We sell a rolling patio cooler on four casters and need a spare that owners can fit themselves. The product is a small swivel caster with a threaded stem and no brake.

1. Volume is 300,000 a year. Works cost should be at most 1.10 euro each.
2. It screws into the cart leg's 3/8-16 UNC-2B insert, which is 20 mm deep with a least minor diameter of 7.8 mm. The insert's mouth is countersunk and the leg's underside is flat.
3. Owners tighten it with the spanner from the cart's kit: 17 mm across flats, 4 mm thick.
4. The underside of the leg must stand 87 mm above the floor, within 3 mm, to match the casters left on the cart.
5. The wheel must be at least 55 mm across, to cross paving joints, and should not clatter on tiles.
6. Nothing may swing further than 60 mm from the stem's axis, or it hits the cart's lower shelf.
7. Each caster carries 350 N while rolling. A full cart weighs about 100 kg.
8. One person must be able to start a full cart in any direction with at most 200 N.
9. People lift the cart over steps, so the caster must hold together when it hangs.
10. It lives outdoors in rain and grit for three seasons. Owners won't grease or adjust it, and it must turn freely from the box.
11. Mass is at most 215 g, so that four with 140 g of packing post at no more than 1 kg.
12. A braked version will follow and should share the main pieces. Its brake plate has a tab on each side of the wheel, 3.2 mm thick and 7.5 mm tall, which must be kept from moving. The tab's middle is 21.3 mm straight above the wheel's axis, and its top leans 4 degrees away from the stem.
13. The maker is a caster factory. It has no grinding machines for bearing surfaces, and its moulds open one way, without side slides.

---

**A load that hangs outside the stem**

A full cart of 100 kg puts about 245 N on each caster. The brief asks for 350 N, which also covers an uneven share, so I size for that. The wheel has to trail the stem so that it swings into line, so this load always acts off the axis. That offset drives most of the design.

A long offset makes the cart easy to start sideways but widens the swept circle and loads the swivel harder. I take 19 mm. The moment is 350 × 19 = 6,650 Nmm. With a hard tread I estimate 22 to 37 N to start one caster sideways, so 88 to 148 N for the cart, still to be tested. An offset of 25 mm would ease that but raise the moment to 8,750 Nmm.

Plain washers would make the cheapest swivel. At a friction of 0.15 they add about 0.15 × 245 = 37 N per caster, which takes the upper estimate to 4 × 74 = 296 N. That breaks the 200 N limit, so the swivel runs on balls.

One row of balls isn't enough. My upper row has a radius of 13.75 mm, and the load acts at 19 mm, outside it, so the fork would tip. Bringing the offset inside the ring would raise the upper estimate to more than 148 × 19 / 13.75 = 204 N. A ring wider than the offset would need a cap over 46 mm across, and still nothing would hold the fork when the cart is lifted. So the fork's crown runs between two rows. If each row acts at its outermost ball, the upper one presses with 426 N on the wheel's side and the lower with 76 N on the other. The true totals are somewhat higher, because the load spreads round each ring.

**Races without grinding**

The factory can't grind tracks, and turned races would strain the cost. I press them from 2 mm sheet and let them run with play. Each groove has a radius of 2.075 mm for a 4 mm ball, which gives 0.3 mm of axial play over both rows. One ball size serves 21 balls above and 16 below.

The lower row is smaller, at 10.5 mm radius, so that its cup, 29 mm across, fits inside the crown, which is 32.5 mm across inside. The crown steps up over the lower row, and the same sheet carries both tracks. Its upper track is coined 0.5 mm deep, which gives it an outer flank and leaves 1.5 mm of metal under the groove.

I estimate up to 290 N on the worst ball and 2,400 MPa at its contact, against a static limit of 4,200 MPa for hardened tracks. That rules out a die-cast zinc fork unless it gets separate steel races. Cap and cup are case-hardening steel 16MnCr5, blanked to size, formed in one stroke, pierced and case-hardened. The cap's rim flares down to 1.9 mm from the crown. A 4 mm ball can't get out, and rain runs off the edge.

**The stem**

The stem is one piece: thread, hexagon and kingpin. The spanner then drives the thread directly, with no joint to slip. Turned from 17 mm hexagon bar it would take 67 g of steel for a 26.5 g piece, so it is cold headed from C10C wire, with the thread rolled.

It stands 16 mm above the hexagon, inside the 20 mm insert. A relief 7.5 mm across under the thread passes the insert's 7.8 mm bore, so the hexagon seats on the leg. This matters: if the relief carried the whole moment it would see 6,650 / 41.4 = 161 MPa in bending. Seated, the hexagon's face takes most of it, but only while the thread stays tight. I still have to work out the tightening torque for that, and the relief's fatigue strength with its 0.25 mm corner.

The hexagon is 5.5 mm high but sits in the cap's dished middle, which saves height. It shows 4.4 mm above the cap, enough for the 4 mm spanner.

**The wheel that fits under 87 mm**

The swivel takes up the top 18 mm. A 75 mm wheel would run into the lower cup; a 50 mm wheel misses the brief. At 63.5 mm the wheel clears the cup by 7 mm.

A bare plastic wheel would clatter, and a solid rubber one would need a bush. I use a polypropylene core with a natural rubber tread of 95 Shore A. A softer tread would be quieter, but it flattens more and takes more push to swing.

The tread is pressed and cured first, in a two-plate mould with no gate. The core is then injected into it, so the rubber shapes the core's undercut rim and no slides are needed. The tread's foot is held in a dovetail, 15 mm wide at the bottom and about 12 mm at the mouth.

The core turns directly on a greased axle. Pressure in the bore is 350 / (7.8 × 24) = 1.9 MPa. With a friction of 0.15 at the axle, rolling drag is about 0.15 × 245 × 3.9 / 31.75 = 4.5 N per caster, so a ball bearing isn't worth its cost.

**Fork and axle**

The fork is DC01 steel, 2 mm thick: blanked, drawn in stages, coined, trimmed, then pierced so that the holes stay in line. Only the crown is carbonitrided. The legs stay soft, so they can be set to width and bend before they crack. They stand 26 mm apart inside, round a 25 mm hub. Each leg has a slot of 3.6 by 8 mm for the brake tab, so one fork serves both versions.

A 3 mm fork would be stronger, but its sheet area is about 3,700 mm², so the extra millimetre adds some 29 g. That makes about 224 g, over the postal limit.

The axle is a cold-headed shoulder rivet with a 7.8 mm shank. Its shoulder bears on the inside of the far leg, 28 mm from the head, so rolling the tail over can't squeeze the legs onto the hub. Bending is 1,400 Nmm / 46.6 mm³ = 30 MPa.

All pressed and headed steel pieces get 8 micrometres of zinc.

**Order of assembly**

The stem stands thread down in a nest. The cap goes on and a bead swaged on the kingpin locks it. Then come grease, the upper balls, the fork with its legs up, grease, the lower balls and the cup. The kingpin's tail is riveted over the cup. The kingpin's shoulder sets the distance between cap and cup, so riveting can't jam the balls. The wheel has to wait until now, since it would block the riveting tool. Last, the greased axle goes through and its tail is rolled over.

**Against the brief**

1. Cost: not costed, so the 1.10 euro isn't shown; all pieces and the assembly must be priced before release. Pressed, unground races, one ball size, a headed stem and a plain wheel bore serve it.
2. Insert: met. 3/8-16 UNC, 16 mm long, with a relief under the minor diameter.
3. Spanner: met. 17 mm hexagon, 4.4 mm exposed.
4. Height: 87 mm unloaded. Play, tilt and tread flattening should take off less than 1.5 mm, so met on that estimate.
5. Wheel: met at 63.5 mm. Noise on tiles is to be tested; the hard tread is a compromise.
6. Swing: met, 51 mm.
7. 350 N rolling: to be tested. The axle has ample margin, at 30 MPa against a yield of about 200 MPa; wear, creep and heat in the polypropylene bore, and fatigue in the stem's relief, are still to be worked out; the ball contacts and crown rest on estimates.
8. 200 N start: to be tested, estimated at 88 to 148 N.
9. Lifting: met. The fork hangs on the lower balls, the cup and the riveted tail, which carry under 2 N.
10. Three seasons outdoors: to be tested. Neither the races nor the axle is sealed, so a shield for each must be worked out before release. Free turning is checked on every caster, because the pressed stack scatters by about 0.2 mm and some swivels will come out too tight or too loose. The pressing must hold the stack closer, or cups must be matched to measured stacks.
11. Mass: met at 195 g with the present fork; to be checked again with the strengthened one and the shields.
12. Brake tab: met, with 0.4 mm of clearance in thickness and 0.5 mm in height.
13. Tooling: met. No ground tracks and no mould slides.

One weakness lies outside the listed loads. A full cart hitting a paving edge could give a slanting blow of about 880 N. I estimate that the fork's throat begins to yield at about 620 N. A fork that folds could tip a full cart onto someone, so this need is missed: before release the fork must be strengthened to take 880 N with a margin, and tested with that blow. The blow also bends the stem at its relief, which I still have to work out before release. The mass limit leaves 20 g for the stronger fork and the shields together. Sheet of 2.5 mm would add about 15 g, but the throat would then yield at 620 × 1.25 = 775 N if its walls bend in their own plane, or at 620 × 1.25² = 969 N if they bend across their thickness. I still have to work out which of the two governs, how much deeper the throat must be, and the new heights in the swivel, since the crown's thickness lies between the rows of balls. The model still has the present fork, not the strengthened one, and no shields.

design.py (build123d, millimetres) builds the pieces and their assembly, and ends with product, the parts list, where each made piece names the folder of its shop programs. Its other words: bodies: what moves as one, the first standing still; joins: how the copies of a body hold; joints: a tree, each at 0 in the pose drawn; rolls: how it runs on the floor; order: each copy with the way it comes from, and how far; show: about six seconds of the product at work; stands: false if it is held, hung or bolted down; mounted: what a wall, door or bench holds; set: formed after fitting; along: threaded on before the wire is fixed; part_of: the larger machine; carries: the load of its use; yearly: how many are made in a year; spec: the ratings, loads, sizes and flows of such a product.

FILE: design.py
"""Swivel caster with a threaded stem, two rows of balls and a 63.5 mm wheel."""
import math

from build123d import *


# Main sizes
WHEEL_D = 63.5
SEAT_Z = 87  # floor to the top of the hexagon
OFFSET = 19  # the axle trails the stem by this
RATING = 350  # newtons

# Swivel
BALL_D = 4
SWIVEL_PLAY = 0.3  # axial, over both rows; the tracks are pressed, hardened and greased, and run unground
TRACK_R = BALL_D / 2 + SWIVEL_PLAY / 4
UPPER_R, UPPER_BALLS = 13.75, 21
LOWER_R, LOWER_BALLS = 10.5, 16
SHEET_T, CAP_D, FLARE = 2, 36, 60  # cap, cup and fork are of one gauge
CUP_D, CUP_HOLE, CAP_HOLE = 29, 7.2, 11.2
FLANK = 35  # the tracks run on so many degrees inside their balls, into a dished middle
COIN = 0.5  # the crown's upper track is sunk by this, which gives it an outer flank

# Stem: 3/8-16 UNC-2A for the insert in the leg, hexagon for a thin 17 mm spanner, 4 thick at most
THREAD_D, PITCH, STEM_L, TIP_CHAMFER = 9.525, 25.4 / 16, 16, 0.9
NECK_D, NECK_R = 7.5, 0.25  # relief one pitch long, under the insert's least minor diameter of 7.8, so that the hexagon seats
HEX_AF, HEX_H, HEX_CORNERS, HEX_TURN, HEADED_R = 17, 5.5, 19, -7, 0.4
CAP_SEAT_D, PIN_D, SPIGOT_D = 11.1, 9.5, 7  # steps of the kingpin
SWAGE_D, SWAGE_H = 12.4, 0.5  # bead that locks the cap against the hexagon
CLINCH_D, CLINCH_H, CLINCH_R = 10.5, 2, 1.5  # riveted end

# Fork; drops are measured from the upper ring of balls
CROWN_R = 18.25
FORK_W, CROWN_HOLE = 30, 11
TAIL_X, TAIL_DROP, TAIL_EDGE_R, BLEND_R = 25.3, 4, 4, 7
SKIRT_DROP, THROAT_X, THROAT_R, TIP_R = 8.5, -9.8, 7, 8.2
SLOT_W, SLOT_H, SLOT_R, SLOT_UP, SLOT_LEAN = 3.6, 8, 0.3, 21.3, 4  # takes a brake's tab
DRAW_DEPTH, DRAW_LENGTH = 60, 35  # the drawn shape before it is trimmed

# Wheel: the core is injected into a tread of hard rubber, 95 Shore A, which scrubs little as the fork swings
CORE_D, RECESS_D, HUB_D, EDGE_R = 38.5, 26, 15, 0.5
SHOULDER_R, TREAD_CROWN = 1.5, 0.8
WHEEL_W, TREAD_W, SIDE_SLOPE = 21, 17, 0.1  # at the core and at the shoulders
HUB_PLAY, BORE_D, LEAD_IN = 1, 8, 0.5  # the bore is straight and greased
RIM_T, FLANGE_T, WEB_T, ROOT_R, DRAFT = 4, 3, 4.4, 1, 2
DOVETAIL, LIP_R = 1.5, 0.6  # the rim's flanges close in on the tread's foot, with rounded lips

# Axle rivet
HEAD_D, HEAD_H, HEAD_RIM = 11, 2, 0.6
AXLE_PLAY, FAR_HOLE = 0.2, 6  # the shank steps down to the far leg, which is clamped on the shoulder
ROLL_D, ROLL_H, ROLL_R, HOLLOW_D, HOLLOW_L = 9, 1, 0.8, 4, 0.8  # rolled tail

# Worked out
AXLE_Z = WHEEL_D / 2
ROW_GAP = 2 * TRACK_R + SHEET_T  # the two rows face each other across a step in the crown
DISH = ROW_GAP * (1 - math.cos(math.radians(FLANK)))
RACE_SEAT = TRACK_R - DISH  # from a ring of balls to the middle of its cap or cup
STEP = math.degrees(math.asin((UPPER_R - LOWER_R) / ROW_GAP))
ROW_DROP = ROW_GAP * math.cos(math.radians(STEP)) - COIN
UPPER_Z = SEAT_Z - HEX_H - SHEET_T - RACE_SEAT
LOWER_Z = UPPER_Z - ROW_DROP
PIN_L = SEAT_Z - HEX_H - LOWER_Z + RACE_SEAT
HUB_W = FORK_W - 2 * SHEET_T - HUB_PLAY
AXLE_D, TENON_D = BORE_D - AXLE_PLAY, FAR_HOLE - AXLE_PLAY
AXLE_AT = Vector(OFFSET, AXLE_Z - UPPER_Z)  # in the fork's side view
SLOT_AT = AXLE_AT + Vector(0, SLOT_UP)


def make_stem():
    """Thread, hexagon and kingpin as swaged and riveted; the origin is under the hexagon."""
    top, run_out, spigot_end = HEX_H + STEM_L, HEX_H + PITCH, -PIN_L - SHEET_T
    with BuildPart() as stem:
        with BuildSketch(Plane.XZ) as half:
            Polygon((0, top), (0, spigot_end - CLINCH_H), (CLINCH_D / 2, spigot_end - CLINCH_H), (CLINCH_D / 2, spigot_end),
                    (SPIGOT_D / 2, spigot_end), (SPIGOT_D / 2, -PIN_L), (PIN_D / 2, -PIN_L), (PIN_D / 2, -SHEET_T - SWAGE_H),
                    (SWAGE_D / 2, -SHEET_T - SWAGE_H), (SWAGE_D / 2, -SHEET_T), (CAP_SEAT_D / 2, -SHEET_T), (CAP_SEAT_D / 2, 0),
                    (HEX_CORNERS / 2, 0), (HEX_CORNERS / 2, HEX_H),
                    (NECK_D / 2, HEX_H), (NECK_D / 2, run_out), (THREAD_D / 2, run_out), (THREAD_D / 2, top), align=None)
            chamfer(half.vertices().group_by(Axis.Y)[-1].sort_by(Axis.X)[-1], TIP_CHAMFER)
            fillet(half.vertices().sort_by_distance((NECK_D / 2, HEX_H))[0], NECK_R)
            fillet(half.vertices().sort_by_distance((HEX_CORNERS / 2, HEX_H))[0], HEADED_R)
            fillet(half.vertices().group_by(Axis.Y)[0].sort_by(Axis.X)[-1], CLINCH_R)
        revolve(axis=Axis.Z)
        with BuildSketch():
            RegularPolygon(HEX_AF / 2, 6, major_radius=False)
        extrude(amount=top, both=True, mode=Mode.INTERSECT)
    return stem.part


def race(ring_r, outside_d, hole_d):
    """A dished middle, a groove and a flared rim; the origin is the middle of the ring of balls, which it covers."""
    with BuildPart() as washer:
        with BuildSketch(Plane.XZ):
            with BuildLine():
                track = CenterArc((ring_r, 0), TRACK_R, 90 - FLARE, FLARE + FLANK)
                back = CenterArc((ring_r, 0), TRACK_R + SHEET_T, 90 - FLARE, FLARE + FLANK)
                under = JernArc(track @ 1, track % 1, TRACK_R + SHEET_T, -FLANK)
                over = JernArc(back @ 1, back % 1, TRACK_R, -FLANK)
                rim = (back % 0) * ((outside_d / 2 - (back @ 0).X) / (back % 0).X)
                Polyline(track @ 0, track @ 0 + rim, back @ 0 + rim, back @ 0)
                Polyline(under @ 1, (0, RACE_SEAT), (0, RACE_SEAT + SHEET_T), over @ 1)
            make_face()
        revolve(axis=Axis.Z)
        Hole(hole_d / 2)
    return washer.part


def make_cap():
    return race(UPPER_R, CAP_D, CAP_HOLE)


def make_cup():
    return race(LOWER_R, CUP_D, CUP_HOLE)


def fork_form():
    """The outside of the fork as drawn: a round crown, raised over the lower track and blended into a flat tail."""
    edge_r = CROWN_R - UPPER_R
    with BuildPart() as form:
        with BuildSketch(Plane.XZ.rotated((0, 0, 180))):
            with BuildLine():
                ridge = CenterArc((LOWER_R, -ROW_DROP), TRACK_R + SHEET_T, 90 - STEP, STEP + FLANK)
                dish = JernArc(ridge @ 1, ridge % 1, TRACK_R, -FLANK)
                CenterArc((UPPER_R, COIN), TRACK_R, 270, -STEP)
                edge = CenterArc((UPPER_R, COIN - TRACK_R - edge_r), edge_r, 90, -90)
                Polyline(edge @ 1, (CROWN_R, -DRAW_DEPTH), (0, -DRAW_DEPTH), (0, (dish @ 1).Y), dish @ 1)
            make_face()
        revolve(axis=Axis.Z)
        with BuildSketch(Plane.YZ) as tail:
            with Locations((0, -DRAW_DEPTH)):
                Rectangle(FORK_W, DRAW_DEPTH - TAIL_DROP, align=(Align.CENTER, Align.MIN))
            fillet(tail.vertices().group_by(Axis.Y)[-1], TAIL_EDGE_R)
        extrude(amount=DRAW_LENGTH)
        fillet(form.edges(Select.NEW).filter_by_position(Axis.Z, 1 - DRAW_DEPTH, 0), BLEND_R)
    return form.part


def fork_shell():
    """The drawn sheet, open below and at the tail."""
    form = fork_form()
    with BuildPart() as shell:
        add(form)
        offset(amount=-SHEET_T, openings=[shell.faces().sort_by(Axis.Z)[0], shell.faces().sort_by(Axis.X)[-1]])
    return shell.part


def make_fork():
    """The drawn sheet coined, trimmed to two legs, and pierced; the origin is the middle of the upper ring of balls."""
    shell = fork_shell()
    with BuildPart() as fork:
        add(shell)
        Torus(UPPER_R, TRACK_R, mode=Mode.SUBTRACT)
        with BuildSketch(Plane.XZ) as side:
            with BuildLine():
                tip = CenterArc(AXLE_AT, TIP_R, 180, 200, mode=Mode.PRIVATE)
                front = PointArcTangentLine((THROAT_X, -SKIRT_DROP), tip, Side.RIGHT)
                rear = PointArcTangentLine((TAIL_X, 0), tip, Side.LEFT)
                TangentArc(front @ 1, rear @ 1, tangent=front % 1)
                Polyline(front @ 0, (-CROWN_R - 1, -SKIRT_DROP), (-CROWN_R - 1, 0), rear @ 0)
            make_face()
            fillet(side.vertices().sort_by_distance(front @ 0)[0], THROAT_R)
            with Locations(AXLE_AT):
                Circle(FAR_HOLE / 2, mode=Mode.SUBTRACT)
            with Locations(SLOT_AT):
                RectangleRounded(SLOT_W, SLOT_H, SLOT_R, rotation=-SLOT_LEAN, mode=Mode.SUBTRACT)
        extrude(amount=CROWN_R + 1, both=True, mode=Mode.INTERSECT)
        with BuildSketch(Plane.XZ), Locations(AXLE_AT):
            Circle(BORE_D / 2)
        extrude(amount=FORK_W, mode=Mode.SUBTRACT)
        Hole(CROWN_HOLE / 2)
    return fork.part


def make_core():
    """Hub, web and a broad rim with two flanges; the axle lies along z."""
    lean = math.tan(math.radians(DRAFT))
    side, end, web, barrel = WHEEL_W / 2, HUB_W / 2, WEB_T / 2, RECESS_D / 2 + RIM_T
    with BuildPart() as core:
        with BuildSketch(Plane.XZ) as half:
            Polygon((BORE_D / 2, 0), (barrel, 0), (barrel, side - FLANGE_T), (CORE_D / 2, side - FLANGE_T - DOVETAIL), (CORE_D / 2, side),
                    (RECESS_D / 2, side), (RECESS_D / 2 - lean * side, web), (HUB_D / 2 + lean * end, web),
                    (HUB_D / 2, end), (BORE_D / 2, end), align=None)
            fillet(half.vertices().sort_by_distance((barrel, side - FLANGE_T))[:2], LIP_R)
            fillet(half.vertices().group_by(Axis.Y)[1], ROOT_R)
            fillet([half.vertices().sort_by_distance(edge)[0] for edge in ((RECESS_D / 2, side), (HUB_D / 2, end))], EDGE_R)
            chamfer(half.vertices().sort_by_distance((BORE_D / 2, end))[0], LEAD_IN)
            mirror(about=Plane.XZ)
        revolve(axis=Axis.Z)
    return core.part


def make_tread():
    """Tapered sides, round shoulders, a crowned running face, and a dovetail foot that the core fills round."""
    shoulder, core = WHEEL_D / 2 - TREAD_CROWN, make_core()
    with BuildPart() as tread:
        with BuildSketch(Plane.XZ) as section:
            with BuildLine():
                crown = ThreePointArc((shoulder, TREAD_W / 2), (WHEEL_D / 2, 0), (shoulder, -TREAD_W / 2))
                near = TangentArc((CORE_D / 2, WHEEL_W / 2), crown @ 0, tangent=(1, -SIDE_SLOPE))
                far = TangentArc((CORE_D / 2, -WHEEL_W / 2), crown @ 1, tangent=(1, SIDE_SLOPE))
                Polyline(near @ 0, (RECESS_D / 2 + EDGE_R, WHEEL_W / 2), (RECESS_D / 2 + EDGE_R, -WHEEL_W / 2), far @ 0)
            make_face()
            fillet(section.vertices().group_by(Axis.X)[-1], SHOULDER_R)
        revolve(axis=Axis.Z)
        add(core, mode=Mode.SUBTRACT)
    return tread.part


def make_axle():
    """Semi-tubular shoulder rivet as set; the origin is under the head."""
    shoulder, end, floor = SHEET_T - FORK_W, -FORK_W - ROLL_H, HOLLOW_L - FORK_W
    with BuildPart() as axle:
        with BuildSketch(Plane.XZ) as half:
            with BuildLine():
                dome = TangentArc((0, HEAD_H), (HEAD_D / 2, HEAD_RIM), tangent=(1, 0))
                Polyline(dome @ 1, (HEAD_D / 2, 0), (AXLE_D / 2, 0), (AXLE_D / 2, shoulder), (TENON_D / 2, shoulder),
                         (TENON_D / 2, -FORK_W), (ROLL_D / 2, -FORK_W), (ROLL_D / 2, end), (HOLLOW_D / 2, end),
                         (HOLLOW_D / 2, floor), (0, floor), dome @ 0)
            make_face()
            fillet(half.vertices().group_by(Axis.Y)[0], ROLL_R)
        revolve(axis=Axis.Z)
    return axle.part


def make_ball():
    with BuildPart() as ball:
        Sphere(BALL_D / 2)
    return ball.part


if __name__ == "__main__":
    ball = make_ball()
    on_axle = Location((OFFSET, 0, AXLE_Z), (90, 0, 0))
    assembly = Compound(children=[
        Location((0, 0, SEAT_Z - HEX_H), (0, 0, HEX_TURN)) * make_stem(),  # Stem-1
        Location((0, 0, UPPER_Z)) * make_cap(),  # Race cap-1
        *[Pos(0, 0, UPPER_Z) * place * ball for place in PolarLocations(UPPER_R, UPPER_BALLS)],  # Upper ball
        Location((0, 0, UPPER_Z)) * make_fork(),  # Fork-1
        *[Pos(0, 0, LOWER_Z) * place * ball for place in PolarLocations(LOWER_R, LOWER_BALLS)],  # Lower ball
        Location((0, 0, LOWER_Z), (180, 0, 0)) * make_cup(),  # Race cup-1
        on_axle * make_core(),  # Wheel core-1
        on_axle * make_tread(),  # Tread-1
        on_axle * Pos(0, 0, FORK_W / 2) * make_axle(),  # Axle rivet-1
    ])

product = {
    "name": "Threaded-stem swivel caster",
    "yearly": 300000,
    "pieces": {
        "Stem": {"folder": "stem", "material": "cold-heading steel C10C", "finish": "zinc steel", "set": True},
        "Race cap": {"folder": "race_cap", "material": "case-hardening steel 16MnCr5", "finish": "zinc steel"},
        "Fork": {"folder": "fork", "material": "steel DC01", "finish": "zinc steel"},
        "Race cup": {"folder": "race_cup", "material": "case-hardening steel 16MnCr5", "finish": "zinc steel"},
        "Wheel core": {"folder": "wheel_core", "material": "PP", "finish": "black plastic"},
        "Tread": {"folder": "tread", "material": "rubber NR", "finish": "black rubber"},
        "Axle rivet": {"folder": "axle_rivet", "material": "cold-heading steel C10C", "finish": "zinc steel", "set": True},
        "Upper ball": {"bought": f"BALL {BALL_D}"},
        "Lower ball": {"bought": f"BALL {BALL_D}"},
    },
    "bodies": {"stem": ["Stem-1", "Race cap-1", "Race cup-1"], "fork": ["Fork-1", "Axle rivet-1"], "wheel": ["Wheel core-1", "Tread-1"]},
    # The stem is swaged under the cap and riveted under the cup; the axle's tail is rolled over the far leg
    "joins": [["Stem-1", "Race cap-1", "stake"], ["Stem-1", "Race cup-1", "stake"],
              ["Axle rivet-1", "Fork-1", "stake"], ["Wheel core-1", "Tread-1", "overmould"]],
    "joints": [
        {"name": "swivel", "type": "hinge", "on": "stem", "moves": "fork", "at": [0, 0, UPPER_Z], "axis": [0, 0, 1]},
        {"name": "wheel", "type": "hinge", "on": "fork", "moves": "wheel", "at": [OFFSET, 0, AXLE_Z], "axis": [0, 1, 0]},
    ],
    # The swivel is built upside down in a nest, with the balls laid in grease
    "order": [
        {"put": ["Stem-1"]},
        {"put": ["Race cap-1"], "from": [0, 0, -1], "travel": 20},
        *[{"put": [f"Upper ball-{n + 1}"], "from": [0, 0, -1], "travel": 20} for n in range(UPPER_BALLS)],
        {"put": ["Fork-1"], "from": [0, 0, -1], "travel": 20},
        *[{"put": [f"Lower ball-{n + 1}"], "from": [0, 0, -1], "travel": 55} for n in range(LOWER_BALLS)],
        {"put": ["Race cup-1"], "from": [0, 0, -1], "travel": 55},
        # The core is injected into the tread in its mould and is never pushed in
        {"group": "wheel", "steps": [{"put": ["Tread-1"]}, {"put": ["Wheel core-1"], "from": [0, -1, 0], "travel": 30}]},
        {"put": ["@wheel"], "from": [0, 0, -1], "travel": 45},
        {"put": ["Axle rivet-1"], "from": [0, -1, 0], "travel": 40},
    ],
    "rolls": {"along": [1, 0, 0], "wheels": [["wheel", "Tread-1"]]},
    "show": [{"move": {"roll": -100}, "seconds": 1.5}, {"move": {"swivel": 360}, "seconds": 3}, {"move": {"roll": -200}, "seconds": 1.5}],
    "carries": [{"on": ["Stem-1"], "newtons": RATING}],
    "stands": False,
    "mounted": ["Stem-1"],
    "part_of": "patio cooler cart",
    "spec": {"size": [CROWN_R + OFFSET + WHEEL_D / 2, 2 * CROWN_R, SEAT_Z + STEM_L], "grams": 195, "mates": [["Stem-1", "3/8-16"]],
             "loads": [{"on": "Tread-1", "newtons": RATING, "way": [0, 0, 1], "at": [OFFSET, 0, 0]}]},
}
